We supply handling equipment to builders of paint booths and coating lines, who fit it into their own cells.
They ask for a six-axis collaborative arm with a wrist camera, a two-cup vacuum gripper, a protective cloth cover and a pedestal.

1. Volume: 1,000 complete sets a year.
2. Reach 900 mm from the shoulder axis to the tool. Payload 4 kg at the tool face; gripper and cover count toward it.
3. Every axis turns at 160°/s or more. The first and last axes turn at least 240° each way.
4. Repeatability ±0.1 mm at the tool.
5. It works beside people and must notice contact. If power fails, it must stop and hold its full load.
6. The bare arm weighs under 25 kg, the complete set under 50 kg.
7. The arm's foot stands 400 to 500 mm above the floor, on a footprint within 400 × 520 mm, held by M12 floor anchors.
8. Tool face to ISO 9409-1-50-4-M6, with 24 V, 1.5 A for the gripper. The camera looks the way the tool points.
9. Our control box supplies 48 V DC: 220 W typical, with peaks of 25 A.
10. Paint mist and splashes: IP54. No cables outside the arm except at the gripper. The cover is changed without taking the arm apart.
11. A joint drive can be exchanged on site with hand tools.
12. Works cost: aim for €9,000 a set without the control box.
13. The maker has a general machine shop with sheet-metal work, welding, assembly and electrical test. It buys from foundries of all kinds, forges, extruders, plastics, rubber and composite moulders, spring makers, stampers, heat treaters, platers, circuit-board assemblers and sewing shops.

---

**What full stretch asks of the shoulder**

I start with the arm held level. Links of 429 and 411.5 mm put the fourth axis 840.5 mm from the shoulder. The tool face is 113.2 mm beyond that when it points outward (953.7 mm). With the tool pointing down, its axis is 106 mm beyond (946.5 mm). Both cover 900 mm.

My mass estimates are 8.4 kg for the upper arm with two drives, 4.4 kg for the forearm, 3.6 kg for the wrist and 0.9 kg for the end module. Level, these load the shoulder with 9.81 × (8.4 × 0.21 + 4.4 × 0.66 + 3.6 × 0.87 + 0.9 × 0.93) = 85 N m. Four kilograms at the cups, 1.1 m out, add 43 N m. So J2 holds nearly 130 N m, J3 about 56 and the wrist axes at most about 15.

Repeatability settles the reducer. A tenth of a millimetre at 954 mm is 0.1 mrad. A planetary gear with 3 arcminutes of backlash would let the tool wander 0.8 mm, so I take hollow strain wave gears of 100:1 with built-in crossed roller bearings. A size 25 gives 87 N m rated and 157 peak; a size 17 gives 31 and 54.

One drive size throughout would be simplest to make. But gear and motor weigh 2.16 kg in the large size and 0.86 kg in the small one. Three large drives at the wrist would add 3.9 kg × 9.81 × 0.87 m = 33 N m at J2, past its peak. So J1 to J3 are large and J4 to J6 small. J2 still works above its rating when stretched. A bigger gear needs a bigger housing than this 121 mm one, and the same gear at J3 would hang more weight on J2. I accept a time limit: with a straight, loaded arm, J2 is back at 87 N m about 43° from upright.

The large motor takes 18 A at 0.11 N m/A: 1.98 N m × 100 × 0.8 efficiency = 158 N m, which matches the gear. At 180°/s it turns at 3,000 rpm and draws 157 × 3.14 / 0.8 / 48 = 13 A, so the 25 A supply must be shared out among the axes. J3 and the small drives run at 225°/s, or 3,750 rpm.

Joint torque sensors would detect contact most directly, but six of them work against the €9,000 aim. I measure phase currents on the driver boards instead and estimate contact from those.

**Closing ten seams with nothing on the outside**

Each drive sits in a tee-shaped housing under a moulded PC-ABS cap. Two castings serve six joints, 3,000 of each a year. That pays for gravity dies, and a sand core forms the cable way from the branch to the cap, which a rigid core could not leave. Housings, base, elbow and both arm tubes are A356. Extruded arm tubes would need separate swellings at the ends; the cast upper tube goes from 116 mm to 90 mm at its waist, with a 5 mm wall there. Even 157 N m at the waist gives 157,000 / 26,900 mm³ = 6 MPa, so strength does not set the wall.

Through-screws from outside would leave pockets for paint. Instead the seam bolts stand in the open seat beforehand. The next link's flange passes their heads by keyholes, seats on its spigot and is turned 10° or 13° to a dowel. An open-ended spanner gives the last half turn. Eight M5 at 6 kN on a 50 mm radius hold 8 × 6,000 × 0.15 × 0.05 = 360 N m; six M4 at 3.8 kN hold 121 N m. Both are more than twice the drive's peak. A stretched rubber band covers the spanner pockets, and its lip seals on the next link.

The output flanges are turned from 6061, with pilot and bearing seat in one chucking because these centre the reducer. Motor shafts are tempered 42CrMo4, with ground seats.

**Stopping without current**

A ring-coil friction brake needs its spring force pulled off by a large coil in every joint. I use a pin brake: springs lift two pins into a four-armed ratchet, and a 13 × 16 × 26 mm solenoid holds them down through a 3:1 lever. The pins' plate is guided on a cork-lined disc that slips on the housing. In the large drive, 190 N × 0.030 m × about 0.5 (cork plus steel) = 2.9 N m, against the 1.3 N m that J2 needs at the motor. The ratchet is itself clamped by friction, so the pins meet its small inertia and not the rotor's. The price is free travel: a quarter turn of the motor is 0.9° at the joint, up to 15 mm at the tool from J2 alone and 25 mm with J3 and J4. At 3,000 of each plate I laser cut the brake parts and avoid press tools.

A magnetic disc on the motor shaft reads one motor turn, 3.6° of the joint. A small geared encoder tells which turn it is; its play of 1.1° or 1.5° is well inside that.

**Cables, tool and cloth**

The looms run through the centre tubes, of 22 and 14 mm bore. Power cores, bus and camera line lie in a row 12 mm wide, loose enough to twist through ±270°. Between drives, each loom ends at plugs under the caps, so a drive comes out by opening its seams and unplugging it.

An air ejector would need a hose through six joints. An electric pump takes 0.6 A from the 24 V socket. At 0.6 bar, a cup sealing on 47 mm pulls 0.06 × 1,735 = 104 N. After 0.9 kg of gripper and 0.3 kg of cover, 2.8 kg remains for the workpiece, or 27 N. Without current the pump stops, and an open line would drop the workpiece at once. So I buy the pump with a non-return valve and a release valve that stays shut without current. Hanging still under both cups, the workpiece then needs only 27 / (2 × 1,735) = 0.0078 N/mm², or 0.08 bar. The camera sits in a pod beside the tool, its lens axis parallel to the tool's and 79 mm away.

One long cloth sock would wind up at J1 and J6. I give each link from the base to the last wrist housing its own sleeve, closed by hook-and-loop tape, with knitted cuffs lapping under the next hem.

The pedestal is welded from 30 mm square tube between a 10 mm top plate and a 6 mm foot plate, with 1 mm panels. Stock sections need no tooling.

I buy gears, motors, bearings, encoders, solenoids, camera, pump and cups. Drives are built and tested on the bench, then the links are joined from the base outward and the looms threaded as each seam closes. The end module stays open until its plugs are in. Caps, gripper and sleeves follow.

**Check against the brief**

- Volume: processes chosen for 1,000 sets a year; the shop's hours for 6,000 drives are still to be worked out.
- Reach: met, 946 mm or more. Payload: 4 kg is held at full stretch only for a limited time, so continuous duty there is missed. That needs a larger J2 drive, with gear and motor rated a tenth above 128 N m because the masses are estimates. This third size adds cost and may take the bare arm past 25 kg: does the buyer want it? I estimate up to 190 N m when accelerating stretched, past the drive's peak, so the controller limits acceleration there to 20%: 128 + 0.2 × 62 = 140 N m, or 154 N m if the masses turn out a tenth higher.
- Speed: designed for 180 and 225°/s; to be tested under load. First and last axes: met, ±270° against 240°.
- Repeatability and contact sensing: to be tested. Safe work beside people: missed at the camera pod, which can trap a finger, under the upper arm, which can trap an arm against the pedestal's top plate, and at the shoulder, where the folding wrist can trap a hand.
- Power failure: holding is met by calculation at the joints, with 2.9 N m against 1.3 in J2 and 72 × 0.025 × 0.5 = 0.9 against 0.15 at the wrist. But in a stop from full speed the discs slip only at 2.9 × 100 = 290 N m at a large joint and 0.9 × 100 = 90 N m at a small one, past the gears' peaks of 157 and 54. The gears' maker must allow that for a rare stop, or the wave springs must be softer; then the stop is to be tested. The cups' pump stops too, but its shut valves keep the vacuum in, and the cups hold a workpiece that hangs still under both until this has leaked from 0.6 to 0.08 bar. Held sideways, it slips sooner. How long each takes must be tested.
- Mass: not shown yet. Without the larger J2 drive I estimate 22.6 kg bare against 25, and about 45 kg complete against 50. The taller base adds to both, so the parts must be summed from the finished model.
- Pedestal: met, 450 mm high (400 to 500) on 360 × 460 mm (400 × 520), with M12 anchor holes.
- Tool face and camera direction: met, with a 63 mm pilot, a 31.5 mm recess, and four M6 and a 6 mm pin hole on a 50 mm circle. 24 V, 1.5 A for the gripper: planned on the tool board, to be tested.
- Supply: 48 V met; typical power and shared peaks to be tested.
- IP54: to be tested. It doesn't cover explosive air: can solvent mist reach the arm? The buyer must say. Cables: met along the arm; only the gripper's lead and hose lie outside, and the supply cable behind the base.
- Cover change and drive exchange: provided for, to be tried on a first arm.
- Cost: not costed; suppliers' quotes and shop hours must be added up before release. Two drive sizes, shared castings, current sensing, laser-cut brake plates and the tube pedestal serve it.

Weak spots: travel is limited only by software, and J2 can swing the elbow into the pedestal near its ends, and J3 the wrist even with the upper arm level. A leg or an arm could be crushed there, so a safety-rated space limit in the controller stops elbow, forearm, wrist and gripper at least 180 mm short of the pedestal, which leaves room for a leg. The upper arm could still come within 20 mm of the top plate's edge, so the limit stops it at level. The housing at its end then clears the plate by 145.2 - 60.5 = 84.7 mm, which can still trap an arm: the base must grow by 36 mm to leave 120 mm, and by the sleeve's thickness besides. Fully folded, J3 brings the wrist within 183 - 46 - 73 = 64 mm of the shoulder housing's top, so the space limit must keep 120 mm there too. The limit's stopping distance is to be tested. The camera's dome passes the wrist housing by about 3 mm and brushes the sleeve in part of J5's travel. That gap can trap a finger, so the pod must move toward the tool until one passes freely. This takes 25 mm, or 22 mm more than now, and the sleeve's thickness besides. Its buttons, cable channel and camera mount have to be rearranged for that, and its room beside the gripper worked out, as the move brings it nearer. I have the 110 or 80 mm gear bore of every housing gauged, because 0.01 mm a side centres the reducer.

The model below has neither the pod's move nor the taller base nor the larger J2 drive. The pod's move, the taller base and the tests of space limit, brakes and cups hold up its release; the larger drive waits for the buyer.

design.py (build123d, millimetres) builds the pieces and their assembly, and ends with product, the parts list, where each made piece names the folder of its shop programs. Its other words: bodies: what moves as one, the first standing still; joins: how the copies of a body hold; joints: a tree, each at 0 in the pose drawn; stops: copies that meet at the end of a range; couples: gears, screws, belts and cables; followers: pushed along until they touch; springs: their two ends; cables: drawn only; order: each copy with the way it comes from, and how far; show: about six seconds of the product at work; stands: false if it is held, hung or bolted down; mounted: what a wall, door or bench holds; yearly: how many are made in a year; spec: the ratings, loads, sizes and flows of such a product; drives: what moves each axis; tools: tool points with their payload. Part 1 of 4:

FILE: design.py
"""Six-axis collaborative arm of 900 mm reach with a wrist camera, in a cloth jacket, with a two-cup vacuum gripper, on a pedestal."""
import math
from collections import defaultdict
from functools import cache
from types import SimpleNamespace as NS

from build123d import *


# ---------------------------------------------------------------- axes
SHOULDER_HEIGHT = 145.2
UPPER_ARM = 429
FOREARM = 411.5
WRIST_OFFSET = 122.3        # J5 beside J1
FLANGE_REACH = 113.2        # J5 to the tool face
POSE = (-27, -12, 67, 0, -106, 192)         # from the upright arm
HOME = (0, 0, 0, 0, 0, 180)                 # the middle of each range
TRAVEL = (270, 180, 155, 180, 180, 270)     # each way from there
SPEED = (180, 180, 225, 225, 225, 225)
RATIO = 100

# ---------------------------------------------------------------- fits and fasteners
SLIP = 0.02                 # a side, off the shaft
PILOT = 0.05                # a side, off the large spigots
REGISTER = 0.01             # a side, off the spigots that centre the reducer and its bearings
RACE_GRIP = 0.005           # a side, k5 journals
RACE_PLAY = 0.01            # a side, H7 bearing seats
BAND_GRIP = 0.8             # a side, by which a seam band is stretched
PRESS = 0.02                # a side, in the motor shaft's ground seat
GLUE = 0.03                 # a side
LEAD_IN = 0.5
EDGE_BREAK = 0.5            # on cut edges that a hand meets
PITCH = {2: 0.4, 3: 0.5, 4: 0.7, 5: 0.8, 6: 1, 8: 1.25, 10: 1.5}
CLEARANCE = {2: 2.4, 3: 3.4, 4: 4.5, 5: 5.5, 6: 6.6, 10: 11}
COUNTERBORE = {3: 6, 4: 7.5, 5: 9.5, 6: 11}
CAP_HEAD = {2: (3.8, 1.5), 3: (5.5, 2.5), 4: (7, 3), 5: (8.5, 4), 6: (10, 5), 10: (16, 8)}      # ISO 4762: head, key
HEX_HEAD = {4: (7, 2.8), 5: (8, 3.5)}       # ISO 4017: across flats, height
CAPTIVE_WASHER = {2: (4.5, 0.6), 4: (8, 0.8), 5: (9, 1)}    # ISO 10673, small series
DRILL_POINT = 140
DOWEL_D, DOWEL_L, DOWEL_PROUD, DOWEL_DRILLED = 3, 10, 2.5, 9
O_RING, O_GROOVE_W, O_GROOVE_DEPTH = 1.2, 1.5, 0.95
BOARD_T, BOARD_HOLE = 1.6, 3.2
SPACER_AF, SPACER_STUD, SPACER_SOCKET = 5, 6, 5.5


# ---------------------------------------------------------------- the two drive sizes
class Drive(NS):
    """z runs from the face that the drive is screwed to up to its cap, x along the branch."""
    __hash__ = object.__hash__


S = Drive(
    name="Small", gear_size=17, rated=31, peak=54, motor="0.45 N m", core_d=1.6, count=6, ring_screw=(4, 12), seam_bolt=(4, 14), gear_screw=(3, 30), flange_screw=(3, 10),
    r=43, belly=45.5, belly_z=60, foot=11, length=112, branch_z=56, branch_x=50, blend=16, port_r=23,
    rim=84, slant=23, trim=8, trim_slant=18, cap_round=6, dish_r=30, room_r=41.6,
    chrome=3.5, ring_pcr=35.5, ring_seat=5, spanner_room=9, eye_d=8.5, twist=13, dowel_turns=(50, 40), hub_r=30, flange_pcr=26.2, flange_seat=6.5, o_ring_bores=(44, 67),
    gear_r=40, gear_pcr=37, gear_from=15, gear_to=33, race_r=32.5, spline_r=22.1, shoulder=36,
    shaft_r=12.5, bearing_r=18.5, bearing="6805", bore_r=9.5, tube_r=8.25, tube_bore=7,
    stator_r=32.5, gap_r=19.5, stator_to=56.5, ledge=62, posts=(60, 180, 300), post_r=37, storey=7, tube_teeth=28, waves=4, brake_newtons=72, brake_turn=-60, socket_turn=240,
    rod_x=-24, clutch_spring=(0.6, 1.4, 320), sensor="iC-MU150", pole_pairs=32, pole_w=1.5,
    grams=dict(flexspline=210, circular=240, wave=110, stator=250, rotor=50, code=6))
L = Drive(
    name="Large", gear_size=25, rated=87, peak=157, motor="1.3 N m", core_d=2.2, count=8, ring_screw=(5, 16), seam_bolt=(5, 18), gear_screw=(4, 35), flange_screw=(4, 16),
    r=58, belly=60.5, belly_z=76, foot=15, length=148, branch_z=75, branch_x=71.2, blend=22, port_r=32,
    rim=110, slant=25, trim=11, trim_slant=18.5, cap_round=6, dish_r=44, room_r=56.2,
    chrome=6, ring_pcr=50, ring_seat=7, spanner_room=10.5, eye_d=9.7, twist=10, dowel_turns=(37.5, 30), hub_r=42.5, flange_pcr=37.5, flange_seat=7.5, o_ring_bores=(64, 93),
    gear_r=55, gear_pcr=51, gear_from=20, gear_to=44, race_r=45, spline_r=32.1, shoulder=48,
    shaft_r=17.5, bearing_r=23.5, bearing="6807", bore_r=14.5, tube_r=12.25, tube_bore=11,
    stator_r=45, gap_r=27, stator_to=74.5, ledge=81, posts=(45, 135, 225, 315), post_r=51.5, storey=12, tube_teeth=38, waves=5, brake_newtons=190, brake_turn=-80, socket_turn=270,
    rod_x=-30, clutch_spring=(0.8, 1.6, 590), sensor="iC-MU", pole_pairs=64, pole_w=1.28,
    grams=dict(flexspline=520, circular=610, wave=270, stator=620, rotor=140, code=18))
BARREL_TAPER = 0.025
CAP_WALL, DISH_DEPTH, NOTCH_W = 2.2, 0.6, 8
# Behind its gasket the cap runs on as a skirt, down to a tongue on the housing's rim
CAP_GASKET_T, SKIRT_DRAFT, SKIRT_GAP, TONGUE_H = 1.1, 0.01, 0.4, 2.5
CAP_BEAD, CAP_BEAD_Z, CAP_FOOT_SQUEEZE = 0.4, 1, 0.3        # the gasket's bead grips the tongue, and its foot presses on the rim
CAP_DIMPLE_D, CAP_DIMPLE_Z, CAP_DIMPLE_R = 2, 108, 42.8     # in the wrist caps, on the side of the branch
SPIGOT_STEP, SPIGOT_H, SEAM_RING_WALL = 1, 3, 5
POCKET_CORNER, DOWEL_PLAY = 5.5, 0.1
BAND_LAND, BAND_GROOVE_W = 2.5, 1.6         # unbroken between a flange's rim and its pockets: a groove and a rib
BAND_GROOVE, BAND_RIB, BAND_T = 2.1, 1.4, 3     # how far groove, rib and collar lie under the rim
PILOT_LIP = 2.5             # width and height of the output flange's lip round the circular spline
SEAL_LIP_W, SEAL_LIP_TIP, SEAL_LIP_H, SEAL_LIP_SQUEEZE = 1.3, 1, 1.5, 0.3       # of a seam band, on the next link's machined face
TUBE_BOSS_W, GROMMET_T, GROMMET_LAP = 2, 1.5, 0.25
DIAPHRAGM_T, DIAPHRAGM_ROOM = 0.8, 0.8
BEARING_W, END_FLOAT, SEAL_W, SEAT_GROOVE_W = 7, 0.4, 4, 1.6
TUBE_FOOT, TUBE_STEP, SPLINE_THREAD, GEAR_SCREWS = -4, 0.4, 13, 12
SLEEVE_WALL, SLEEVE_GRIP = 1.5, 15          # the motor shaft on the wave generator
SLOTS, POLES, AIR_GAP = 18, 16, 0.5
FIRST_STOREY = 16
# The absolute encoder on the control board, geared to the centre tube
MODULE, PINION_TEETH, GEAR_W, BACKLASH, PRESSURE_ANGLE = 0.8, 22, 2.5, 0.3, 20
DEDENDUM = 1.5 * MODULE     # deep roots and backlash leave the nylon room to swell
GEAR_HUB, GEAR_LIP = 3, 1   # the tube gear's lip stops it on the tube and keeps the harness off the metal edge
GEAR_KEY = 3                # width and depth of the two notches in the tube's end, which its lugs lie in
ENCODER_TURN, ENCODER_D, ENCODER_H, ENCODER_SHAFT, ENCODER_FLAT = 235, 13, 5, 3, 1
# Brake: heights from the housing's ledge
BRAKE_SHEET, BRAKE_BEND = 1, 1
WAVE_H, WAVE_T, DISC_T, FRICTION_T, SLIDER_T, RATCHET_T = 1, 0.5, 2, 0.8, 2, 1.5
BRAKE_RECESS = WAVE_H + DISC_T + FRICTION_T
S.circlip, L.circlip = (1.2, 0.55), (1.5, 0.85)     # DIN 471: thickness, depth of the groove
SLIDER_Z, BRAKE_LIFT, RATCHET_Z, PIVOT_Z, BRIDGE_Z, SOLENOID_Z = 2.5, 2.5, 8.5, 6.5, 11.5, 17.5
CATCH_GAP = 1               # between the released catch pins and the ratchet; set with a feeler gauge
TOOTH_W, TOOTH_FILLET, BRAKE_BORE, RATCHET_SHOULDER = 4, 1.5, 2.3, 1.3      # the last two from the shaft's neck
CLUTCH_WASHER_T, CLUTCH_SPRING_H, CLUTCH_W = 0.8, 1, 4      # the ratchet's friction seat
CIRCLIP_Z = RATCHET_Z + RATCHET_T + CLUTCH_WASHER_T + CLUTCH_SPRING_H
# The motor's encoder: a disc with a master and a nonius track, under a sensor on the lowest board
SENSOR_T, SENSOR_GAP, TRACK_PITCH, TRACK_RIM, CODE_DISC_T, CODE_DISC_SEAT = 0.9, 0.4, 3.6, 1.2, 2, 1
SHAFT_TOP = BRAKE_SHEET + FIRST_STOREY - SENSOR_T - SENSOR_GAP - CODE_DISC_T + CODE_DISC_SEAT
GUIDE_D, CATCH_D, GUIDE_HEAD_D, FLAT_DEPTH = 5, 5, 6, 0.8
FLAT_Z = RATCHET_Z + RATCHET_T - 0.3
PIN_FOOT_D, PIN_HEAD_LAP, PIN_HEAD_H = 4, 0.5, 0.6
PIVOT_D, PIVOT_FOOT_D, PIVOT_HEAD_D, PIVOT_HEAD_H, EYE_R, EAR_Y, EAR_PLAY = 3, 2, 4.4, 1, 3.2, 10.2, 0.3
LEVERAGE = 3                # travel of the lever's noses to that of the solenoid's rod
ROD_STROKE = BRAKE_LIFT / LEVERAGE + 0.4        # with some to spare for the spring of tab and lever, so that the pins always rise to their stop
SOLENOID, SOLENOID_OHMS, PLUNGER_D, SOLENOID_SCREWS = (13, 16, 26), 80, 7, (12, 20)
SOLENOID_SETTING = 1        # each way, in the slots of its tab
TAB_W, BRIDGE_W = 10, 6
SPRING = NS(wire=0.4, outer=6.2, coils=4, free=7.2, fitted=SLIDER_Z + WAVE_H)       # the four load the rod with 4 N at the start of its stroke and 13 N at the end
PLUG, MOTOR_PLUG, SIGNAL_PLUG, PLUG_Y, BRAKE_PLUG_Y = (12, 11, 6), (5, 24, 5), (5, 9, 4), -1.4, 13.5
HEADER = (17, 6)
COUPLER, COUPLER_Y = (14, 6, 5), 9.5        # the camera line's plug and socket, beside the harness plugs
LEAD_Y, LEAD_NOTCH_W = -21, 8       # the motor's lead rises beside its socket; its plug passes the notch in the ledge end first
# From the large drive's power transistors to its housing; radii along the motor socket's direction
HEAT_BRIDGE_R, HEAT_BRIDGE_L, HEAT_FOOT_T, HEAT_SCREWS = (35, 43, 52), 28, 4, [(48, -8), (48, 8)]
GAP_PAD_T, GAP_PAD_ROOM = 1, 0.8
S.hold_downs, L.hold_downs = [], list(zip((37.5, 44, 37.5, 37.5), L.posts))     # screws close to the wave spring; one stands back from the lever
for j in (S, L):
    j.ring_top, j.collar_r, j.bolt_seat = j.foot - 0.5, j.r - BAND_T, j.chrome + BAND_LAND
    j.seam_dowel, j.tube_dowel = zip((j.ring_pcr + 3, j.ring_pcr), j.dowel_turns)
    j.sleeve_r, j.neck_r = j.shaft_r + SLEEVE_WALL, j.shaft_r - 0.5
    j.upper_bearing = j.shoulder - 2 - BEARING_W
    j.pin_r, j.slider_r, j.disc_r = j.neck_r + 6.5, j.neck_r + 11.5, j.neck_r + 16
    j.arm_y = j.pin_r + GUIDE_HEAD_D / 2 + 0.5
    j.pivot_x = j.rod_x * LEVERAGE / (LEVERAGE - 1)
    j.boards = [j.ledge + BRAKE_SHEET + FIRST_STOREY + k * (j.storey + BOARD_T) for k in range(3)]
    j.post_top = j.boards[2] + BOARD_T + j.storey
    j.board_r, j.board_bore, j.riser_x = j.post_r + 4, j.tube_r + 1.5, j.room_r - 2.6
    j.lead_r, j.socket_r = j.stator_r - 1.5, j.stator_r + 1
    j.lead_turn = j.socket_turn + math.degrees(math.atan2(LEAD_Y, j.socket_r))
    j.tube_top = j.boards[2] - 1.2
    j.encoder_r = MODULE * (j.tube_teeth + PINION_TEETH) / 2
    j.track_r = j.pole_pairs * j.pole_w / math.pi
    j.sensor_at = (j.track_r - TRACK_PITCH / 2, j.brake_turn - 90)
    j.o_rings = [(bore + O_RING) / 2 for bore in (*j.o_ring_bores, 2 * j.bearing_r)]
    j.plugs = (-j.board_bore - 9, j.riser_x - 16)       # for the lead from the tube, and that from the branch
    j.header = (j.post_r - 5, j.posts[-1] + 27 - 7 * (j is L))

# ---------------------------------------------------------------- links
BASE_H, BASE_R, BASE_RIM, BASE_WALL = SHOULDER_HEIGHT - L.branch_z, 85, 8, 6
BASE_BOLT_R, BASE_PAD, SCALLOP_R, BASE_PIN_R, BASE_ROOF = 70, 13, 12, 79, 17
BASE_TURN, INLET_Z, INLET_FACE, SPOT_R = 25, 34, 65, 10.3
BASE_PIN_D, BASE_SLOT_L, BASE_SLOT_DEPTH = 6, 7.5, 6        # one dowel locates the base in a reamed hole, the other only clocks it in a slot
UPPER_WAIST, FORE_WAIST, UPPER_WALL, FORE_WALL, TUBE_END = 45, 34, 5, 4, 14
ELBOW_X, ELBOW_R = 64, S.r
ELBOW_Z = L.branch_x + S.branch_z + S.branch_x - WRIST_OFFSET

# ---------------------------------------------------------------- end module: z from J6's face toward the tool, x toward the camera
END_L, END_WALL, END_FLOOR, LIGHT_T, FLANGE_RIM = 44, 4, 14, 5, 9.5
GASKET_T, GASKET_GAP, FOAM_T, FOAM_GAP = 0.6, 0.5, 1.5, 1
LIGHT_RING_T = LIGHT_T - GASKET_GAP - FOAM_GAP
TOOL_FACE = FLANGE_REACH - S.branch_z
TOOL_PILOT_D, TOOL_RECESS_D, TOOL_PCR = 63, 31.5, 25        # ISO 9409-1-50-4-M6
END_SCREW_R, END_SCREWS, END_DOWEL, END_DOWEL_TURN, END_DOWEL_PROUD = 36, (45, 135, 225, 315), (4, 10), 180, 4
END_SPIGOT_R, END_SPIGOT_W, END_SPIGOT_H = 32.5, 2, 2.5     # it centres the tool flange between the housing's bosses
TOOL_BOARD_R, TOOL_BOARD_BORE, TOOL_POST_R, TOOL_POSTS, TOOL_STOREY = 31, 11, 27, (45, 135, 270), 22
TOOL_PLUG_X, LIGHT_PLUG_X = -18.5, 61.3
POD_X, POD_HALF, POD_BACK, POD_DOME, POD_FRONT, POD_WALL, POD_TAPER, POD_FULL = 77, (30, 34), -9, 30, 108, 2.2, 0.035, 3.2
NECK_W, NECK_Z, CHANNEL_W = 34, 4, 14
SCOOP, SCOOP_R, SCOOP_FLOOR = (51, 29), 12.5, 3
HOOD_FILLET = POD_WALL / 2  # in the hood's inside corners
GATE_ROOM, GATE_ROOM_W = 1, 5       # a notch in the light ring's tab clears the stub of the hood's gate
POD_SCREWS, BRACKET_SCREWS = [(54.5, 22), (54.5, -22)], [(98, 17), (98, -17)]
PILLAR_L = 55               # two pillars hold the hood's far side, by screws under the face
LENS_X, LENS_D, CAMERA_W, CAMERA_L, CAMERA_PITCH, BRACKET_T, FACE_T = 79, 17, 30, 50, 22, 2, 1.5
CAMERA_PLUG_L = 8
HOOD_ROUND, GLASS_D, GLASS_T, BEZEL_W, PANE_D, PANE_AT = 1, 19, 1, 1.5, 6, (LENS_X + 9, 23)
CROWN_Z, BUTTON_H, STRIP_DEPTH = -7.2, 3, 0.4     # the buttons' strip runs up over the dome, to a button that lies flush with its crown
POD_BUTTONS, BUTTON_D, BUTTON_X, BUTTON_Y, BUTTON_FIELD = (11, 32), 12, POD_X + 2, POD_HALF[1] - 1.4, 18
DOME_BUTTON_Y, DOME_BUTTON_TILT = 30.8, 17      # the upper one lies square to the dome, so that its seal seats all round
FREE_BUTTON, SOCKETS, SOCKET_Z, SIDE_FACE = (-68, 27), (75, 112), 22, 41.5
TOOL_PLUG_R, TOOL_PLUGS = 21, (0, -55, *SOCKETS)        # on the tool board: for the camera pod, the free button and the two sockets

# ---------------------------------------------------------------- vacuum gripper: z from the tool face
GRIPPER_TURN, ADAPTER_T, ADAPTER_SPIGOT = 20, 4, (32, 10)
PUMP_R, PUMP_END, DISPLAY_Z = 38, 72, 38
PUMP_SEAM_Z, PUMP_SEAM, EXHAUST_COVER = 16, 0.8, (24, 32, 3)        # the cover stands proud on the camera's side
YOKE, YOKE_WEB, SWIVEL_Z, SWIVEL, FORK_PLAY = (70, 32), 8, 96, -20, 0.08
BAR, BAR_CORNER, CUP_Y, HOLDER_D, HOLDER_L = (40, 140, 16), 10, 56, 28, 12
BELLOWS_D, BELLOWS_L, LIP_D, LIP_L = 34, 30, 50, 12
HOSE_D, HOSE_GRIP, HOSE_Y = 6, 12, -25      # the hose runs in one bend of 20 mm radius from the pump to an elbow fitting on the bar
FITTING_Y, FITTING_R, FITTING_RISE, FITTING_REACH = -CUP_Y, 5, 9, 17

# ---------------------------------------------------------------- pedestal
STAND = (280, 380)
STAND_H = 450
TOP_T, FOOT_T, FOOT_RIM, POST_W, POST_WALL, PANEL_T, PANEL_INSET = 10, 6, 40, 30, 2, 1, 6
ANCHORS = [(x * (STAND[0] + FOOT_RIM - 6) / 2, y * (STAND[1] + FOOT_RIM - 6) / 2) for x in (-1, 1) for y in (-1, 1)]
SPARE_HOLES = [(-105, -80), (-65, -80)]


# ---------------------------------------------------------------- frames
def branch(j):
    return Location(Plane((j.branch_x, 0, j.branch_z), x_dir=(0, 0, 1), z_dir=(1, 0, 0)))


HERE, FLIP = Location(), Rot(180, 0, 0)
BASE = Pos(0, 0, STAND_H) * Rot(0, 0, BASE_TURN)
J1 = Pos(0, 0, STAND_H + BASE_H) * Rot(0, 0, POSE[0])
J2 = J1 * branch(L) * Rot(0, 0, POSE[1])
J3 = J2 * Pos(UPPER_ARM, 0, 0) * Rot(0, 0, 180)
ELBOW = J3 * Rot(0, 0, 180 + POSE[2]) * FLIP
ELBOW_END = Location(Plane((ELBOW_X, 0, ELBOW_Z), x_dir=(0, 0, 1), z_dir=(1, 0, 0)))
J4 = ELBOW * Pos(FOREARM, 0, ELBOW_Z - S.branch_z) * Rot(0, 0, 180)
J5 = J4 * Rot(0, 0, -POSE[3]) * branch(S).inverse()
J6 = J5 * Rot(0, 0, -POSE[4]) * branch(S).inverse()
TOOL = J6 * FLIP * Rot(0, 0, POSE[5])
END_SEAT = FLIP * Rot(0, 0, 180 / S.count)
GRIPPER = TOOL * Pos(0, 0, TOOL_FACE) * Rot(0, 0, GRIPPER_TURN)
CUP_BAR = GRIPPER * Pos(0, 0, SWIVEL_Z) * Rot(SWIVEL, 0, 0)


# ---------------------------------------------------------------- features
def polar(r, angle, z=0):
    return (r * math.cos(math.radians(angle)), r * math.sin(math.radians(angle)), z)


def spread(count, first=0):
    return [first + 360 * k / count for k in range(count)]


def chamfered(points):
    """The corners of an outline; a third number is that corner's chamfer."""
    out = []
    for before, p, after in zip(points[-1:] + points, points, points[1:] + points[:1]):
        out += [tuple(p[i] + (q[i] - p[i]) * p[2] / math.dist(p[:2], q[:2]) for i in (0, 1)) for q in (before, after)] if len(p) > 2 else [p]
    return out


def ring(inner, outer, z0, z1, edge=0):
    return [(r, z, edge) if edge and r else (r, z) for r, z in ((inner, z0), (outer, z0), (outer, z1), (inner, z1))]


def half_section(profile):
    return Face(Wire.make_polygon([(r, 0, z) for r, z in chamfered(profile)]))


def spun(profile):
    return Solid.revolve(half_section(profile), 360, Axis.Z)


def hole(at, way, d, depth, **more):
    """d to depth from at; "cbore": (d, depth), "tap": (d, pitch, depth), "ream": depth and "sink": d are cut from the same side."""
    return NS(**{"at": Vector(at), "way": Vector(way), "d": d, "depth": depth, "cbore": None, "tap": None, "ream": None, "sink": None, "point": DRILL_POINT, **more})


def tapped(at, way, m, length, pitch=None, **more):
    pitch = pitch or PITCH[m]
    return hole(at, way, round(m - pitch, 2), length + 2.2 * pitch, tap=(m, pitch, length), **more)


def moved(frame, holes):
    plane = Plane(frame)
    return [NS(**{**vars(h), "at": plane.from_local_coords(h.at), "way": plane.from_local_coords(h.way) - plane.origin}) for h in holes]


def drilled(holes):
    cutters = []
    for h in holes:
        steps = [(s[0] / 2, s[-1]) for s in (h.cbore, h.tap) if s] + ([(h.d / 2, h.ream), (h.d / 2 - 0.1, h.depth)] if h.ream else [(h.d / 2, h.depth)])
        profile, z = [(0, 0)], 0
        for r, to in steps:
            profile, z = profile + [(r, z), (r, to)], to
        if h.sink:
            profile[1:2] = [(h.sink / 2, 0), (h.d / 2, (h.sink - h.d) / 2)]
        tip = z + steps[-1][0] / math.tan(math.radians(h.point / 2))
        cutters.append(Plane(h.at, z_dir=h.way) * spun(profile + [(0, tip)]))
    return cutters


def turned(profile, holes=(), less=()):
    with BuildPart() as piece:
        revolve(half_section(profile), Axis.Z)
        if holes or less:
            add(drilled(holes) + list(less), mode=Mode.SUBTRACT)
    return piece.part


def block(x0, x1, y0, y1, z0, z1):
    return Solid.make_box(x1 - x0, y1 - y0, z1 - z0, Plane((x0, y0, z0)))


UP, DOWN = (0, 0, 1), (0, 0, -1)
ON_FLOOR = (Align.CENTER, Align.CENTER, Align.MIN)


# ---------------------------------------------------------------- standard parts
def make_screw(m, length):
    head, key = CAP_HEAD[m]
    with BuildPart() as screw:
        revolve(half_section([(0, -length), (m / 2, -length, 0.1 * m), (m / 2, 0), (head / 2, 0), (head / 2, m, 0.1 * m), (0, m)]), Axis.Z)
        with BuildSketch(Plane.XY.offset(m)):
            RegularPolygon(key / 2, 6, major_radius=False)
        extrude(amount=-0.55 * m, mode=Mode.SUBTRACT)
    return screw.part


def make_bolt(m, length):
    flats, head = HEX_HEAD[m]
    with BuildPart() as bolt:
        with BuildSketch():
            RegularPolygon(flats / 2, 6, major_radius=False)
        extrude(amount=head)
        revolve(half_section([(0, -length), (m / 2, -length, 0.12 * m), (m / 2, 0), (0, 0)]), Axis.Z)
    return bolt.part


def make_with_washer(maker, m, length):
    """A screw or bolt with a captive washer, which stands on z = 0."""
    d, thickness = CAPTIVE_WASHER[m]
    with BuildPart() as fastener:
        Cylinder(d / 2, thickness, align=ON_FLOOR)
        add(Pos(0, 0, thickness) * maker(m, length))
    return fastener.part


def make_spacer(length):
    with BuildPart() as spacer:
        with BuildSketch():
            RegularPolygon(SPACER_AF / 2, 6, major_radius=False)
        extrude(amount=length)
        add(spun(ring(0, 1.5, -SPACER_STUD, 0)))
        add(spun(ring(0, 1.5, length - SPACER_SOCKET, length)), mode=Mode.SUBTRACT)
    return spacer.part


def make_dowel(d, length):
    return turned(ring(0, d / 2, 0, length, 0.1 * d))


def make_washer():
    return turned(ring(5.25, 10, 0, 2))


def make_o_ring(r):
    with BuildPart() as o_ring:
        Torus(r, O_RING / 2)
    return o_ring.part


# ---------------------------------------------------------------- the seam between two links
def bolt_angles(j):
    return spread(j.count, 180 / j.count)


def seat_holes(j, tube=False):
    """In the face that an output flange or a seam ring is bolted to, or in the end of an arm tube."""
    m, length = j.ring_screw
    return [tapped(polar(j.ring_pcr, a), DOWN, m, length - j.ring_seat + 1.5) for a in bolt_angles(j)] + [
        hole(polar(*(j.tube_dowel if tube else j.seam_dowel)), DOWN, DOWEL_D, DOWEL_DRILLED, ream=DOWEL_DRILLED if tube else DOWEL_L - DOWEL_PROUD)]


def seat_recess(j):
    r = j.hub_r + SPIGOT_STEP
    return [(0, -SPIGOT_H - 0.5), (r, -SPIGOT_H - 0.5), (r, -LEAD_IN), (r + LEAD_IN, 0), (0, 0)]


def flange_rim(j, top):
    """The spigot, the rim that lies open, and the land and the collar under the band."""
    spigot, rib = j.hub_r + SPIGOT_STEP - PILOT, j.r - BAND_RIB
    return [(spigot, -SPIGOT_H, LEAD_IN), (spigot, 0), (j.r, 0, 0.4), (j.r, j.chrome, 0.4), (rib, j.chrome), (rib, j.bolt_seat, 0.3), (j.collar_r, j.bolt_seat), (j.collar_r, top, 0.3)]


def band_groove(j):
    return ring(j.r - BAND_GROOVE, j.r, j.chrome, j.chrome + BAND_GROOVE_W)


def keyhole_eyes(j):
    """The bolts stand in their seat beforehand; their heads pass these as the flange goes onto its spigot."""
    return [hole(polar(j.ring_pcr, a - j.twist), UP, j.eye_d, j.bolt_seat + 0.5) for a in bolt_angles(j)]


def twist_slots(j):
    """The way of the bolts and of the dowel as the seated link is turned home: radius, angles of the ends, width, depth."""
    r, angle = j.seam_dowel
    return [(j.ring_pcr, bolt_angles(j), CLEARANCE[j.seam_bolt[0]], j.bolt_seat + 0.5), (r, [angle], DOWEL_D + DOWEL_PLAY, DOWEL_PROUD + 0.5)]


def pocket_sides(j):
    """Of the pocket round a bolt on +x: its inner end, the side of the keyhole's eye, and the other side."""
    return j.hub_r - 1, polar(j.ring_pcr, -j.twist)[1] - j.eye_d / 2 - 0.3, j.spanner_room


def seam_cuts(j):
    """Keyholes, the dowel's slot, the band's groove, and pockets in which an open-end spanner gives the bolts their last turn; under the band"""
    inner, low, high = pocket_sides(j)
    with BuildPart() as cuts:
        with BuildSketch(Plane.XY.offset(j.bolt_seat)):
            with Locations([Rot(0, 0, a) * Pos(inner, low) for a in bolt_angles(j)]):
                RectangleRounded(j.r / 2, high - low, POCKET_CORNER, align=Align.MIN)
        extrude(amount=j.foot)
        for r, ends, width, depth in twist_slots(j):
            with BuildSketch():
                for a in ends:
                    SlotArc(Edge.make_three_point_arc(*(polar(r, a - k * j.twist / 2) for k in range(3))), width)
            extrude(amount=depth, dir=UP)
    return [*cuts.solids(), spun(band_groove(j))]


def tube_seat(j):
    """The end face of an arm tube, in the frame of its seam ring: its screws lie between the ring's bolts."""
    return Pos(0, 0, j.foot) * Rot(0, 0, 180 / j.count) * FLIP


def seam_ring_profile(j):
    spigot, bore, top = j.hub_r + SPIGOT_STEP - PILOT, j.hub_r + SPIGOT_STEP - SEAM_RING_WALL, j.foot + SPIGOT_H
    return [(bore, -SPIGOT_H, LEAD_IN), *flange_rim(j, j.foot), (spigot, j.foot), (spigot, top, LEAD_IN), (bore, top, LEAD_IN)]


def seam_ring_holes(j):
    m = j.ring_screw[0]
    return (keyhole_eyes(j) + moved(tube_seat(j), [hole(polar(*j.tube_dowel), UP, DOWEL_D + DOWEL_PLAY, DOWEL_PROUD + 0.5)])
            + [hole(polar(j.ring_pcr, a), UP, CLEARANCE[m], j.foot + 0.5, cbore=(COUNTERBORE[m], j.foot - j.ring_seat)) for a in spread(j.count)])


def make_seam_ring(j):
    return turned(seam_ring_profile(j), seam_ring_holes(j), seam_cuts(j))


def seam_band_profile(j):
    """As moulded. Stretched on, its bead lies in the flange's groove and its greased lip in the middle of the next link's face"""
    bead, rib, inner, land = (r - BAND_GRIP for r in (j.r - BAND_GROOVE, j.r - BAND_RIB, j.collar_r, (j.gear_r + LEAD_IN + j.r) / 2))
    bead_top, root, tip = j.chrome + BAND_GROOVE_W - 0.1, j.foot - SEAL_LIP_H, j.foot + SEAL_LIP_SQUEEZE
    return [(bead, j.chrome), (j.r, j.chrome), (j.r, root), (inner + SEAL_LIP_W, root), (land + SEAL_LIP_TIP / 2, tip), (land - SEAL_LIP_TIP / 2, tip), (inner, root),
            (inner, j.bolt_seat + rib - inner), (rib, j.bolt_seat), (rib, bead_top), (bead, bead_top)]


def make_seam_band(j):
    return turned(seam_band_profile(j))


# ---------------------------------------------------------------- housing and cap
def barrel_r(j, z):
    return j.belly - (BARREL_TAPER * (z - j.belly_z) if z > j.belly_z else (j.belly - j.r) * ((j.belly_z - z) / (j.belly_z - j.foot)) ** 2)


def slanted(z, angle):
    return Plane(Pos(0, 0, z) * Rot(0, -angle, 0))


def rim_plane(j, rise=0):
    return slanted(j.rim + rise, j.slant)


def trim_plane(j):
    return slanted(j.rim + j.trim, j.trim_slant)


def skirt_cone(j, grow=0):
    """The outside of the cap's skirt and of the housing's tongue. It stands off the axis, so that the gasket is evenly thick along the cap's slanted edge."""
    edge = j.rim + j.trim
    r = lambda z: barrel_r(j, edge) - CAP_GASKET_T + grow + SKIRT_DRAFT * (z - edge)
    aside = (BARREL_TAPER + SKIRT_DRAFT) * barrel_r(j, edge) * math.tan(math.radians(j.trim_slant))
    return Pos(-aside, 0) * spun([(0, j.belly_z), (r(j.belly_z), j.belly_z), (r(j.length), j.length), (0, j.length)])


def branch_blend(j):
    """The branch, flowing out of the barrel."""
    rows = [[] for _ in range(9)]
    for a in map(math.radians, spread(32, 5)):
        y, z = j.r * math.sin(a), j.branch_z - j.r * math.cos(a)
        r = barrel_r(j, z)
        turn = math.asin(y / r)
        mouth, corner = Vector(j.branch_x, y, z), Vector(r * math.cos(turn), y, z)
        run = 1.5 + (j.blend - 1.5) * math.sin(a) ** 2
        height = z - 0.8 * run * math.cos(a)
        landing = Vector(polar(barrel_r(j, height) - 0.7, math.degrees(turn + 0.8 * run * math.sin(a) / r), height))
        for k, row in enumerate(rows):
            t = k / (len(rows) - 1)
            row.append(mouth * (1 - t) ** 2 + corner * 2 * t * (1 - t) + landing * t * t)
    wires = [Wire(Edge.make_spline(row, periodic=True, parameters=list(range(len(row) + 1)))) for row in rows + [[Vector(-8, 0.7 * p.Y, j.branch_z + 0.7 * (p.Z - j.branch_z)) for p in rows[-1]]]]
    return Solid(Shell([Face(wires[0]), *Shell.make_loft(wires[:-1]).faces(), *Shell.make_loft(wires[-2:], True).faces(), Face(wires[-1])]))


@cache
def housing_skin(j):
    with BuildPart() as skin:
        with BuildSketch(Plane.XZ.rotated((0, 0, 180))):
            with BuildLine():
                side = Spline([(barrel_r(j, z), z) for z in (j.foot + (j.length - j.foot) * k / 8 for k in range(9))])
                Polyline(side @ 1, (0, j.length), (0, j.foot), side @ 0)
            make_face()
        revolve(axis=Axis.Z)
        add(branch_blend(j))
    return skin.part


def housing_bore(j):
    """Gear seat, stator seat, the lip under the brake disc, and the room for brake and boards."""
    lip, recess = j.disc_r - 4, j.ledge - BRAKE_RECESS
    return [(0, j.foot), (j.gear_r + LEAD_IN, j.foot), (j.gear_r, j.foot + LEAD_IN), (j.gear_r, j.shoulder), (j.stator_r, j.shoulder, LEAD_IN), (j.stator_r, j.stator_to),
            (lip, j.stator_to), (lip, recess), (j.disc_r + 0.2, recess), (j.disc_r + 0.2, j.ledge), (j.room_r, j.ledge), (j.room_r, j.length), (0, j.length)]


def cable_port(j):
    """The cored way from the branch, over the stator's sleeve, into the room under the cap."""
    with BuildPart() as port:
        with BuildSketch(Plane(branch(j)).offset(20)):
            Circle(j.port_r)
        extrude(amount=-j.branch_x)
        sleeve = [(0, 0), (j.gear_r + 3.5, 0), (j.gear_r + 3.5, j.shoulder + 4), (j.gear_r + 1, j.shoulder + 15), (j.stator_r + 4, j.ledge - 2), (j.stator_r + 4, j.ledge), (0, j.ledge)]
        revolve(half_section(sleeve).rotate(Axis.Z, 180), Axis.Z, mode=Mode.SUBTRACT)
    return port.part


def lead_notch(j, z0, z1):
    with BuildPart() as notch:
        with BuildSketch(Plane.XY.offset(z0)):
            with PolarLocations(j.lead_r / 2, 1, j.lead_turn):
                SlotCenterToCenter(j.lead_r, LEAD_NOTCH_W)
        extrude(amount=z1 - z0)
    return notch.part


HEAT_BRIDGE = Pos(0, 0, L.ledge) * Rot(0, 0, L.socket_turn)
GEAR_ANGLES = spread(GEAR_SCREWS, 180 / GEAR_SCREWS)


def flange_angles(j):
    return spread(2 * j.count, 90 / j.count)


def housing_holes(j):
    m, length = j.gear_screw
    return ([tapped(polar(j.gear_pcr, a, j.shoulder), UP, m, j.gear_from + length - j.shoulder + 1.3) for a in GEAR_ANGLES]
            + [tapped(polar(j.post_r, a, j.ledge), DOWN, 3, SPACER_STUD + 0.5) for a in j.posts] + [tapped(polar(r, a, j.ledge), DOWN, 3, j.ledge - j.stator_to + 1.2) for r, a in j.hold_downs]
            + moved(HEAT_BRIDGE, [tapped(at, DOWN, 3, 7.5) for at in HEAT_SCREWS if j is L]) + moved(branch(j), seat_holes(j)))


def make_housing(j):
    with BuildPart() as housing:
        add(housing_skin(j))
        split(bisect_by=rim_plane(j), keep=Keep.BOTTOM)
        add(skirt_cone(j).split(rim_plane(j, TONGUE_H), Keep.BOTTOM))
        revolve(half_section(housing_bore(j)), Axis.Z, mode=Mode.SUBTRACT)
        add([cable_port(j), lead_notch(j, j.stator_to, j.ledge), branch(j) * spun(seat_recess(j))], mode=Mode.SUBTRACT)
        add(drilled(housing_holes(j)), mode=Mode.SUBTRACT)
    return housing.part


def cap_cone(j, inset, top):
    r = barrel_r(j, top) - inset
    return [(0, j.belly_z), (r + (SKIRT_DRAFT if inset else BARREL_TAPER) * (top - j.belly_z), j.belly_z), (r, top), (0, top)]


def gasket_hollows(j):
    """The gasket's inside: the lead-in under its bead, and all above the bead's crest."""
    levels = ((0.2, rim_plane(j, -CAP_FOOT_SQUEEZE)), (-CAP_BEAD, rim_plane(j, CAP_BEAD_Z)), (GLUE, rim_plane(j, TONGUE_H)), (GLUE, trim_plane(j)))
    sections = [skirt_cone(j, grow).split(plane, Keep.BOTTOM).faces().sort_by(Axis.Z)[-1].outer_wire() for grow, plane in levels]
    return [Solid.make_loft(sections[:2], True), Solid.make_loft(sections[1:], True)]


def make_cap_gasket(j):
    with BuildPart() as gasket:
        revolve(half_section(cap_cone(j, 0, j.length)), Axis.Z)
        split(bisect_by=rim_plane(j, -CAP_FOOT_SQUEEZE), keep=Keep.TOP)
        split(bisect_by=trim_plane(j), keep=Keep.BOTTOM)
        add(gasket_hollows(j), mode=Mode.SUBTRACT)
    return gasket.part


def cap_form(j, inset):
    """The cap's outside, or with inset its inside: a dished crown with a notch at each screw."""
    top, floor = j.length - inset, j.post_top + CAP_WALL - inset
    with BuildPart() as form:
        revolve(half_section(cap_cone(j, inset, top)), Axis.Z)
        fillet(form.edges().filter_by(GeomType.CIRCLE).sort_by(Axis.Z)[-1], j.cap_round - inset)
        revolve(half_section([(0, top - DISH_DEPTH), (j.dish_r - 2, top - DISH_DEPTH), (j.dish_r, top), (0, top)]), Axis.Z, mode=Mode.SUBTRACT)
        with BuildSketch(Plane.XY.offset(floor)):
            with PolarLocations(j.post_r + 10, len(j.posts), j.posts[0]):
                SlotCenterToCenter(20, NOTCH_W + 2 * inset)
        extrude(amount=12, taper=-2, mode=Mode.SUBTRACT)
    return form.part


def cap_pins(j):
    return [Pos(polar(j.post_r, a)) * spun(ring(0, CLEARANCE[3] / 2, j.post_top, j.post_top + CAP_WALL)) for a in j.posts]


def cap_dimples(j, reach=5):
    return [Pos(0, 0, CAP_DIMPLE_Z) * Rot(0, 90, 0) * spun(ring(0, CAP_DIMPLE_D / 2, CAP_DIMPLE_R, CAP_DIMPLE_R + reach))] * (j is S)


def cap_skirt(j):
    return skirt_cone(j).split(trim_plane(j), Keep.BOTTOM).split(rim_plane(j, TONGUE_H + SKIRT_GAP), Keep.TOP)


def make_cap(j):
    with BuildPart() as cap:
        add(cap_form(j, 0))
        split(bisect_by=trim_plane(j), keep=Keep.TOP)
        add(cap_skirt(j))
        add([cap_form(j, CAP_WALL), *cap_pins(j), *cap_dimples(j)], mode=Mode.SUBTRACT)
    return cap.part


# ---------------------------------------------------------------- gear and motor
def o_groove(r, z0):
    return spun(ring(r - O_GROOVE_W / 2, r + O_GROOVE_W / 2, z0, z0 + O_GROOVE_DEPTH))


def tube_shoulder(j):
    return j.ring_top - BEARING_W - 1


def output_flange_profile(j):
    seat, bore, tube = j.ring_top - BEARING_W - END_FLOAT, j.bearing_r + RACE_PLAY, j.tube_r - TUBE_STEP
    boss, lip, top = j.tube_r + TUBE_BOSS_W, j.hub_r + PILOT_LIP, j.ring_top + PILOT_LIP
    return [(tube, TUBE_FOOT, 0.3), (boss, TUBE_FOOT, 0.3), (boss, -SPIGOT_H), *flange_rim(j, j.ring_top), (lip, j.ring_top), (lip, top, 0.3), (j.hub_r, top, LEAD_IN), (j.hub_r, j.ring_top),
            (bore, j.ring_top, LEAD_IN), (bore, seat), (j.bearing_r - 2, seat), (j.bearing_r - 2, tube_shoulder(j)), (tube, tube_shoulder(j), 0.1)]


def output_flange_holes(j):
    m = j.flange_screw[0]
    return [hole(polar(j.flange_pcr, a, -SPIGOT_H), UP, CLEARANCE[m], j.foot + SPIGOT_H, cbore=(COUNTERBORE[m], j.flange_seat + SPIGOT_H)) for a in flange_angles(j)] + keyhole_eyes(j)


def seat_groove(j):
    """For the O-ring that keeps the sliding bearing's outer ring from creeping."""
    z = j.ring_top - BEARING_W / 2
    return ring(j.bearing_r, j.bearing_r + O_GROOVE_DEPTH, z - SEAT_GROOVE_W / 2, z + SEAT_GROOVE_W / 2)


def make_output_flange(j):
    """Only its polished rim lies open."""
    return turned(output_flange_profile(j), output_flange_holes(j), [o_groove(j.o_rings[0], j.ring_top - O_GROOVE_DEPTH), spun(seat_groove(j)), *seam_cuts(j)])


def grommet_profile(j):
    """It caps the output flange's boss, and keeps the harness off the centre tube's edge."""
    bore, boss, face = j.tube_bore - GROMMET_LAP, j.tube_r + TUBE_BOSS_W + GLUE, TUBE_FOOT - GROMMET_T
    return [(bore, face, 0.7), (boss + GROMMET_T, face, LEAD_IN), (boss + GROMMET_T, -SPIGOT_H), (boss, -SPIGOT_H), (boss, TUBE_FOOT), (bore, TUBE_FOOT)]


def make_grommet(j):
    return turned(grommet_profile(j))


def race(j, play):
    """The vee of the crossed roller bearing, upward."""
    z, r = (j.gear_from + j.gear_to) / 2 - 1, j.race_r + play
    return [(r, z - 2), (r + 2, z), (r, z + 2)]


def make_circular_spline(j):
    top, boss = j.gear_to - 3, j.hub_r - REGISTER
    profile = [(j.spline_r, j.ring_top), (boss, j.ring_top, LEAD_IN), (boss, j.gear_from + 0.5), (j.race_r, j.gear_from + 0.5), *race(j, 0), (j.race_r, top),
               (j.spline_r + 1.5, top), (j.spline_r + 1.5, j.gear_from + 7), (j.spline_r, j.gear_from + 7)]
    return turned(profile, [hole(polar(j.flange_pcr, a, j.ring_top), UP, j.flange_screw[0], SPLINE_THREAD) for a in flange_angles(j)])


def make_flexspline(j):
    cup, outer = j.spline_r - 0.05, j.race_r + 0.05
    profile = [(outer, j.gear_from), (j.gear_r - REGISTER, j.gear_from, 0.3), (j.gear_r - REGISTER, j.gear_to, 0.3), (cup - 0.55, j.gear_to), (cup - 0.55, j.gear_from - 2), (cup, j.gear_from - 2),
               (cup, j.gear_to - DIAPHRAGM_T), (outer, j.gear_to - DIAPHRAGM_T), *race(j, 0.05)[::-1]]
    return turned(profile, [hole(polar(j.gear_pcr, a, j.gear_from), UP, CLEARANCE[j.gear_screw[0]], j.gear_to) for a in GEAR_ANGLES])


def make_wave_generator(j):
    cam, foot, top = j.spline_r - 0.65, j.ring_top - BEARING_W, j.upper_bearing + BEARING_W + SLEEVE_GRIP
    journal = j.shaft_r + RACE_GRIP
    return turned([(j.bore_r, foot), (journal, foot, LEAD_IN), (journal, j.ring_top), (j.sleeve_r, j.ring_top), (j.sleeve_r, j.gear_from - 1), (cam, j.gear_from - 1), (cam, j.gear_from + 6),
                   (j.sleeve_r, j.gear_from + 6), (j.sleeve_r, j.upper_bearing), (journal, j.upper_bearing), (journal, top, LEAD_IN), (j.bore_r, top)])


def make_bearing_inner(j):
    # Balls, cage and seals are drawn with the outer ring
    return turned(ring(j.shaft_r, j.shaft_r + 1.9, 0, BEARING_W))


def make_bearing_outer(j):
    return turned([(j.shaft_r + 1.94, 0), (j.bearing_r, 0, 0.3), (j.bearing_r, BEARING_W, 0.3), (j.shaft_r + 1.94, BEARING_W)])


def diaphragm_room(j):
    """The gear plate bears only on the flexspline's solid rim, and leaves its diaphragm free to flex."""
    return ring(j.bearing_r + 2.4, j.race_r + 0.1, j.gear_to, j.gear_to + DIAPHRAGM_ROOM)


def gear_plate_profile(j):
    boss, rim = diaphragm_room(j)[0][0], j.gear_r - REGISTER
    stop, top, bore = j.upper_bearing + BEARING_W, j.upper_bearing + BEARING_W + SEAL_W + 0.5, j.bearing_r + RACE_PLAY
    return [(bore, j.upper_bearing, LEAD_IN), (boss, j.upper_bearing, 0.3), (boss, j.gear_to), (rim, j.gear_to, 0.3), (rim, j.shoulder, LEAD_IN),
            (j.bearing_r + 0.5, j.shoulder), (j.bearing_r + 0.5, top), (j.bearing_r - 1, top, 0.3), (j.bearing_r - 1, stop), (bore, stop)]


def gear_plate_holes(j):
    return [hole(polar(j.gear_pcr, a, j.gear_to), UP, CLEARANCE[j.gear_screw[0]], j.shoulder - j.gear_to + 0.5) for a in GEAR_ANGLES]


def make_gear_plate(j):
    return turned(gear_plate_profile(j), gear_plate_holes(j), [o_groove(j.o_rings[1], j.gear_to), spun(diaphragm_room(j))])


def make_lip_seal(j):
    r = j.bearing_r - 1 + SLIP
    return turned([(j.sleeve_r, 0.8), (j.sleeve_r + 1, 0), (j.sleeve_r + 1.5, SEAL_W - 1), (r - 1, SEAL_W - 1), (r - 1, 0), (r, 0), (r, SEAL_W), (j.sleeve_r + 0.5, SEAL_W)])

def motor_shaft_profile(j, stock=0):
    """Stock is left for grinding in the press seat and on the land of seal and rotor."""
    foot, bore, land = j.upper_bearing + BEARING_W, j.shaft_r + RACE_GRIP - PRESS - stock, j.sleeve_r + stock
    ratchet, top, collar, shoulder = j.ledge + RATCHET_Z, j.ledge + SHAFT_TOP, j.stator_to - 1, j.neck_r + RATCHET_SHOULDER
    groove, groove_top, groove_r = j.ledge + CIRCLIP_Z, j.ledge + CIRCLIP_Z + j.circlip[0] + 0.1, j.neck_r - j.circlip[1]
    return [(bore, foot, 0.3), (land, foot, 0.3), (land, collar, 0.3), (shoulder, collar), (shoulder, ratchet), (j.neck_r, ratchet), (j.neck_r, groove), (groove_r, groove),
            (groove_r, groove_top), (j.neck_r, groove_top), (j.neck_r, top, 0.3), (j.bore_r, top, 0.3), (j.bore_r, foot + SLEEVE_GRIP + 1), (bore, foot + SLEEVE_GRIP + 1)]


def make_motor_shaft(j):
    flat = block(j.neck_r - FLAT_DEPTH, j.r, -j.r, j.r, j.ledge + FLAT_Z, j.length)
    return turned(motor_shaft_profile(j), less=[flat, flat.rotate(Axis.Z, 180)])


def make_stator(j):
    # Laminations and potted windings as one body
    height = j.stator_to - j.shoulder - 0.5
    with BuildPart() as stator:
        revolve(half_section(ring(j.gap_r, j.stator_r - GLUE, -height, 0, LEAD_IN)), Axis.Z)
        with BuildSketch():
            with PolarLocations((j.gap_r + j.stator_r) / 2 - 2.5, SLOTS):
                Rectangle(j.stator_r - j.gap_r - 3, 1.5)
        extrude(amount=-height, mode=Mode.SUBTRACT)
    return stator.part


def make_rotor(j):
    height = j.stator_to - j.shoulder - 8
    with BuildPart() as rotor:
        with BuildSketch():
            Circle(j.gap_r - AIR_GAP)
            Circle(j.sleeve_r + GLUE, mode=Mode.SUBTRACT)
            with PolarLocations(j.gap_r, POLES):
                Rectangle(6, 1, mode=Mode.SUBTRACT)
        extrude(amount=height)
    return rotor.part


def centre_tube_profile(j):
    foot, top = j.tube_r - TUBE_STEP - GLUE, j.tube_top - GEAR_LIP
    return [(j.tube_bore, TUBE_FOOT, 0.3), (foot, TUBE_FOOT, 0.3), (foot, tube_shoulder(j)), (j.tube_r, tube_shoulder(j)), (j.tube_r, top, 0.3), (j.tube_bore, top, 0.3)]


def make_centre_tube(j):
    top = j.tube_top - GEAR_LIP
    return turned(centre_tube_profile(j), less=[block(-j.r, j.r, -GEAR_KEY / 2, GEAR_KEY / 2, top - GEAR_KEY, top)])


def neck_outline(j, play):
    with BuildSketch() as neck:
        Circle(j.neck_r + play)
        Rectangle(2 * (j.neck_r - FLAT_DEPTH + play), 2 * j.r, mode=Mode.INTERSECT)
    return neck.sketch


def make_motor_encoder_ring(j):
    """A steel cup on the shaft's end and flats; its upper face carries the two magnetised tracks."""
    with BuildPart() as disc:
        revolve(half_section(ring(j.bore_r, j.track_r + TRACK_RIM, -CODE_DISC_SEAT, CODE_DISC_T - CODE_DISC_SEAT)), Axis.Z)
        extrude(neck_outline(j, SLIP), -CODE_DISC_SEAT, mode=Mode.SUBTRACT)
    return disc.part


def spur_outline(teeth):
    """Involute flanks, each as one arc; a tooth points along +x."""
    pitch_r = MODULE * teeth / 2
    base_r = pitch_r * math.cos(math.radians(PRESSURE_ANGLE))
    involute = lambda r: math.tan(math.acos(min(base_r / r, 1))) - math.acos(min(base_r / r, 1))
    flank = [(r, math.degrees((math.pi * MODULE - BACKLASH) / (4 * pitch_r) + involute(pitch_r) - involute(r))) for r in (pitch_r - DEDENDUM, pitch_r, pitch_r + MODULE)]
    flanks = [[polar(r, a + side * half) for r, half in flank[::-side]] for a in spread(teeth) for side in (-1, 1)]
    return Face(Wire([edge for this, following in zip(flanks, flanks[1:] + flanks[:1]) for edge in (Edge.make_three_point_arc(*this), Edge.make_line(this[-1], following[0]))]))


def make_tube_gear(j):
    with BuildPart() as gear:
        extrude(spur_outline(j.tube_teeth), GEAR_W, dir=UP)
        bore = j.tube_r + 2 * GLUE
        revolve(half_section([(0, -GEAR_HUB), (bore + 1.1, -GEAR_HUB), (bore + 1.2, 0), (0, 0)]), Axis.Z)
        revolve(half_section([(0, -GEAR_HUB), (bore, -GEAR_HUB), (bore, GEAR_W - GEAR_LIP), (j.tube_bore, GEAR_W - GEAR_LIP), (j.tube_bore, GEAR_W), (0, GEAR_W)]), Axis.Z, mode=Mode.SUBTRACT)
        with BuildSketch(Plane.XY.offset(GEAR_W - GEAR_LIP)):
            Rectangle(2 * bore + 0.4, GEAR_KEY - 2 * SLIP)
            Circle(j.tube_bore, mode=Mode.SUBTRACT)
        extrude(amount=0.3 - GEAR_KEY)
    return gear.part


def encoder_shaft_outline(play=0):
    with BuildSketch() as outline:
        Circle(ENCODER_SHAFT / 2 + play)
        with Locations((ENCODER_FLAT + play, 0)):
            Rectangle(ENCODER_SHAFT, ENCODER_SHAFT, align=(Align.MIN, Align.CENTER), mode=Mode.SUBTRACT)
    return outline.sketch


def make_encoder_pinion():
    with BuildPart() as pinion:
        extrude(spur_outline(PINION_TEETH), GEAR_W, dir=UP)
        extrude(encoder_shaft_outline(2 * GLUE), GEAR_W, mode=Mode.SUBTRACT)
    return pinion.part


def make_encoder_case():
    r = ENCODER_SHAFT / 2 + SLIP
    return turned([(r, 0), (ENCODER_D / 2, 0), (ENCODER_D / 2, ENCODER_H, LEAD_IN), (0, ENCODER_H), (0, 3.05), (r + 2, 3.05), (r + 2, 1.45), (r, 1.45)])


def make_encoder_shaft():
    with BuildPart() as shaft:
        revolve(half_section([(0, -BOARD_T), (ENCODER_SHAFT / 2, -BOARD_T), (ENCODER_SHAFT / 2, 1.5), (ENCODER_SHAFT / 2 + 2, 1.5), (ENCODER_SHAFT / 2 + 2, 3), (0, 3)]), Axis.Z)
        extrude(encoder_shaft_outline(), S.tube_top - GEAR_W - S.boards[2] - BOARD_T)
    return shaft.part


# ---------------------------------------------------------------- brake
GUIDES, CATCHES = spread(4, 45), spread(2, 0)


def flat_ring(inner, outer, holes=()):
    with BuildSketch() as flat:
        Circle(outer)
        Circle(inner, mode=Mode.SUBTRACT)
        for at, d in holes:
            with Locations(at):
                Circle(d / 2, mode=Mode.SUBTRACT)
    return flat.sketch


def plate(outline, thickness, holes=(), edge=0):
    with BuildPart() as piece:
        extrude(outline, thickness, dir=UP)
        if edge:
            chamfer(piece.edges().filter_by(Plane.XY), edge)
        if holes:
            add(drilled(holes), mode=Mode.SUBTRACT)
    return piece.part


def pin_holes(j, angles, thickness):
    return [hole(polar(j.pin_r, a, thickness), DOWN, PIN_FOOT_D, thickness + 2, ream=thickness + 1) for a in angles]


def brake_disc_outline(j):
    return flat_ring(j.neck_r + BRAKE_BORE, j.disc_r - 0.1)


def make_brake_disc(j):
    return plate(brake_disc_outline(j), DISC_T, pin_holes(j, GUIDES, DISC_T))


def friction_plate_outline(j):
    return flat_ring(j.disc_r - 5, j.disc_r - 0.5)


def make_friction_plate(j):
    return plate(friction_plate_outline(j), FRICTION_T)


def make_wave_spring(j):
    swing, angles = (WAVE_H + 0.2 - WAVE_T) / 2, spread(8 * j.waves)
    corners = [(j.disc_r - 5.5, -1), (j.disc_r - 0.5, -1), (j.disc_r - 0.5, 1), (j.disc_r - 5.5, 1)]
    rims = [Edge.make_spline([Vector(polar(r, a, (WAVE_H + side * WAVE_T) / 2 + swing * math.cos(math.radians(j.waves * a)))) for a in angles], periodic=True, parameters=list(range(len(angles) + 1)))
            for r, side in corners]
    with BuildPart() as spring:
        add(Solid(Shell([Face.make_surface_from_curves(a, b) for a, b in zip(rims, rims[1:] + rims[:1])])))
    return spring.part


def sliding_plate_outline(j):
    """Two scallops between the pins make it light, so that it rises quickly."""
    scallop = 0.65 * j.neck_r
    with BuildSketch() as outline:
        add(flat_ring(j.neck_r + BRAKE_BORE, j.slider_r))
        with PolarLocations(j.slider_r - 3 - scallop, 2, 90):
            Circle(scallop, mode=Mode.SUBTRACT)
    return outline.sketch


def sliding_plate_holes(j):
    return pin_holes(j, CATCHES, SLIDER_T) + [hole(polar(j.pin_r, a, SLIDER_T), DOWN, GUIDE_D + 0.3, SLIDER_T + 1) for a in GUIDES]


def make_sliding_plate(j):
    return plate(sliding_plate_outline(j), SLIDER_T, sliding_plate_holes(j))


def pin_foot(grip, blank, d=PIN_FOOT_D):
    """Riveted over under its plate; the blank has the head's metal as a tail."""
    r, head = d / 2 - SLIP, d / 2 + PIN_HEAD_LAP
    if blank:
        end = -grip - PIN_HEAD_H * (head / r) ** 2
        return [(0, end), (r, end, 0.2), (r, 0)]
    return [(0, -grip - PIN_HEAD_H), (head, -grip - PIN_HEAD_H, 0.2), (head, -grip), (r, -grip), (r, 0)]


def guide_pin_profile(blank=False):
    stop = SPRING.fitted + SLIDER_T + BRAKE_LIFT
    return pin_foot(DISC_T, blank) + [(GUIDE_D / 2, 0), (GUIDE_D / 2, stop), (GUIDE_HEAD_D / 2, stop), (GUIDE_HEAD_D / 2, stop + 0.9, 0.2), (0, stop + 0.9)]


def make_guide_pin():
    return turned(guide_pin_profile())


def catch_pin_profile(blank=False):
    top = RATCHET_Z - SLIDER_Z - SLIDER_T - CATCH_GAP
    return pin_foot(SLIDER_T, blank) + [(CATCH_D / 2, 0), (CATCH_D / 2, top, 0.1), (0, top)]


def make_catch_pin():
    return turned(catch_pin_profile())


def pivot_rivet_profile(blank=False):
    """Its foot is set in the lever; its shoulder is longer than the preload plate's ear is thick, and turns freely in it."""
    r, head, top = PIVOT_D / 2 - 0.05, PIVOT_HEAD_D / 2, BRAKE_SHEET + 2 * EAR_PLAY
    return pin_foot(BRAKE_SHEET, blank, PIVOT_FOOT_D) + [(r, 0), (r, top), (head, top), (head, top + PIVOT_HEAD_H, 0.3), (0, top + PIVOT_HEAD_H)]


def make_pivot_rivet():
    return turned(pivot_rivet_profile())


def make_brake_spring():
    return turned(ring(SPRING.outer / 2 - SPRING.wire, SPRING.outer / 2, 0, SPRING.fitted))


def ratchet_outline(j):
    hub = j.pin_r - CATCH_D / 2 - 0.7
    with BuildSketch() as star:
        Circle(hub)
        with PolarLocations(j.pin_r - 2.5, 4, 45):
            RectangleRounded(8, TOOTH_W, 0.5)
        fillet([v for v in star.vertices() if math.isclose(math.hypot(v.X, v.Y), hub, abs_tol=0.01)], TOOTH_FILLET)
        Circle(j.neck_r + 0.12, mode=Mode.SUBTRACT)
    return star.sketch


def make_ratchet(j):
    return plate(ratchet_outline(j), RATCHET_T)


def clutch_washer_outline(j):
    with BuildSketch() as washer:
        Circle(j.neck_r + CLUTCH_W + 0.3)
        add(neck_outline(j, 0.12), mode=Mode.SUBTRACT)
    return washer.sketch


def make_clutch_washer(j):
    return plate(clutch_washer_outline(j), CLUTCH_WASHER_T)


def make_clutch_spring(j):
    thickness, inner, outer, top = j.clutch_spring[0], j.neck_r + 0.25, j.neck_r + CLUTCH_W, CLUTCH_SPRING_H + 0.1
    return turned([(inner, top - thickness), (outer, 0), (outer, thickness), (inner, top)])


def make_circlip(j):
    with BuildPart() as clip:
        with BuildSketch():
            Circle(j.neck_r + 2.2)
            with Locations((0, j.neck_r + 1)):
                RectangleRounded(10, 5, 1.5)
                Rectangle(1.5, 8, mode=Mode.SUBTRACT)
                with GridLocations(5.6, 0, 2, 1):
                    Circle(1, mode=Mode.SUBTRACT)
            Circle(j.neck_r - j.circlip[1], mode=Mode.SUBTRACT)
        extrude(amount=j.circlip[0])
    return clip.part


def fold(width):
    """A square bend of the brake's sheet, from lying toward +x to standing; it starts at the origin."""
    strip = Face(Wire.make_polygon([(0, y * width / 2, z) for y, z in ((-1, 0), (1, 0), (1, BRAKE_SHEET), (-1, BRAKE_SHEET))]))
    return Solid.revolve(strip, 90, Axis((0, 0, BRAKE_SHEET + BRAKE_BEND), (0, -1, 0)))


def folded(web, flanges):
    """A sheet with upright flanges: each has the place and width of its bend, and its outline beyond the bend (+x)."""
    out = BRAKE_SHEET + BRAKE_BEND
    with BuildPart() as piece:
        extrude(web, BRAKE_SHEET, dir=UP)
        for place, width, outline in flanges:
            add([place * fold(width), place * Pos(out, 0, out) * Rot(0, -90, 0) * Solid.extrude(outline.face(), (0, 0, BRAKE_SHEET))])
    return piece.part
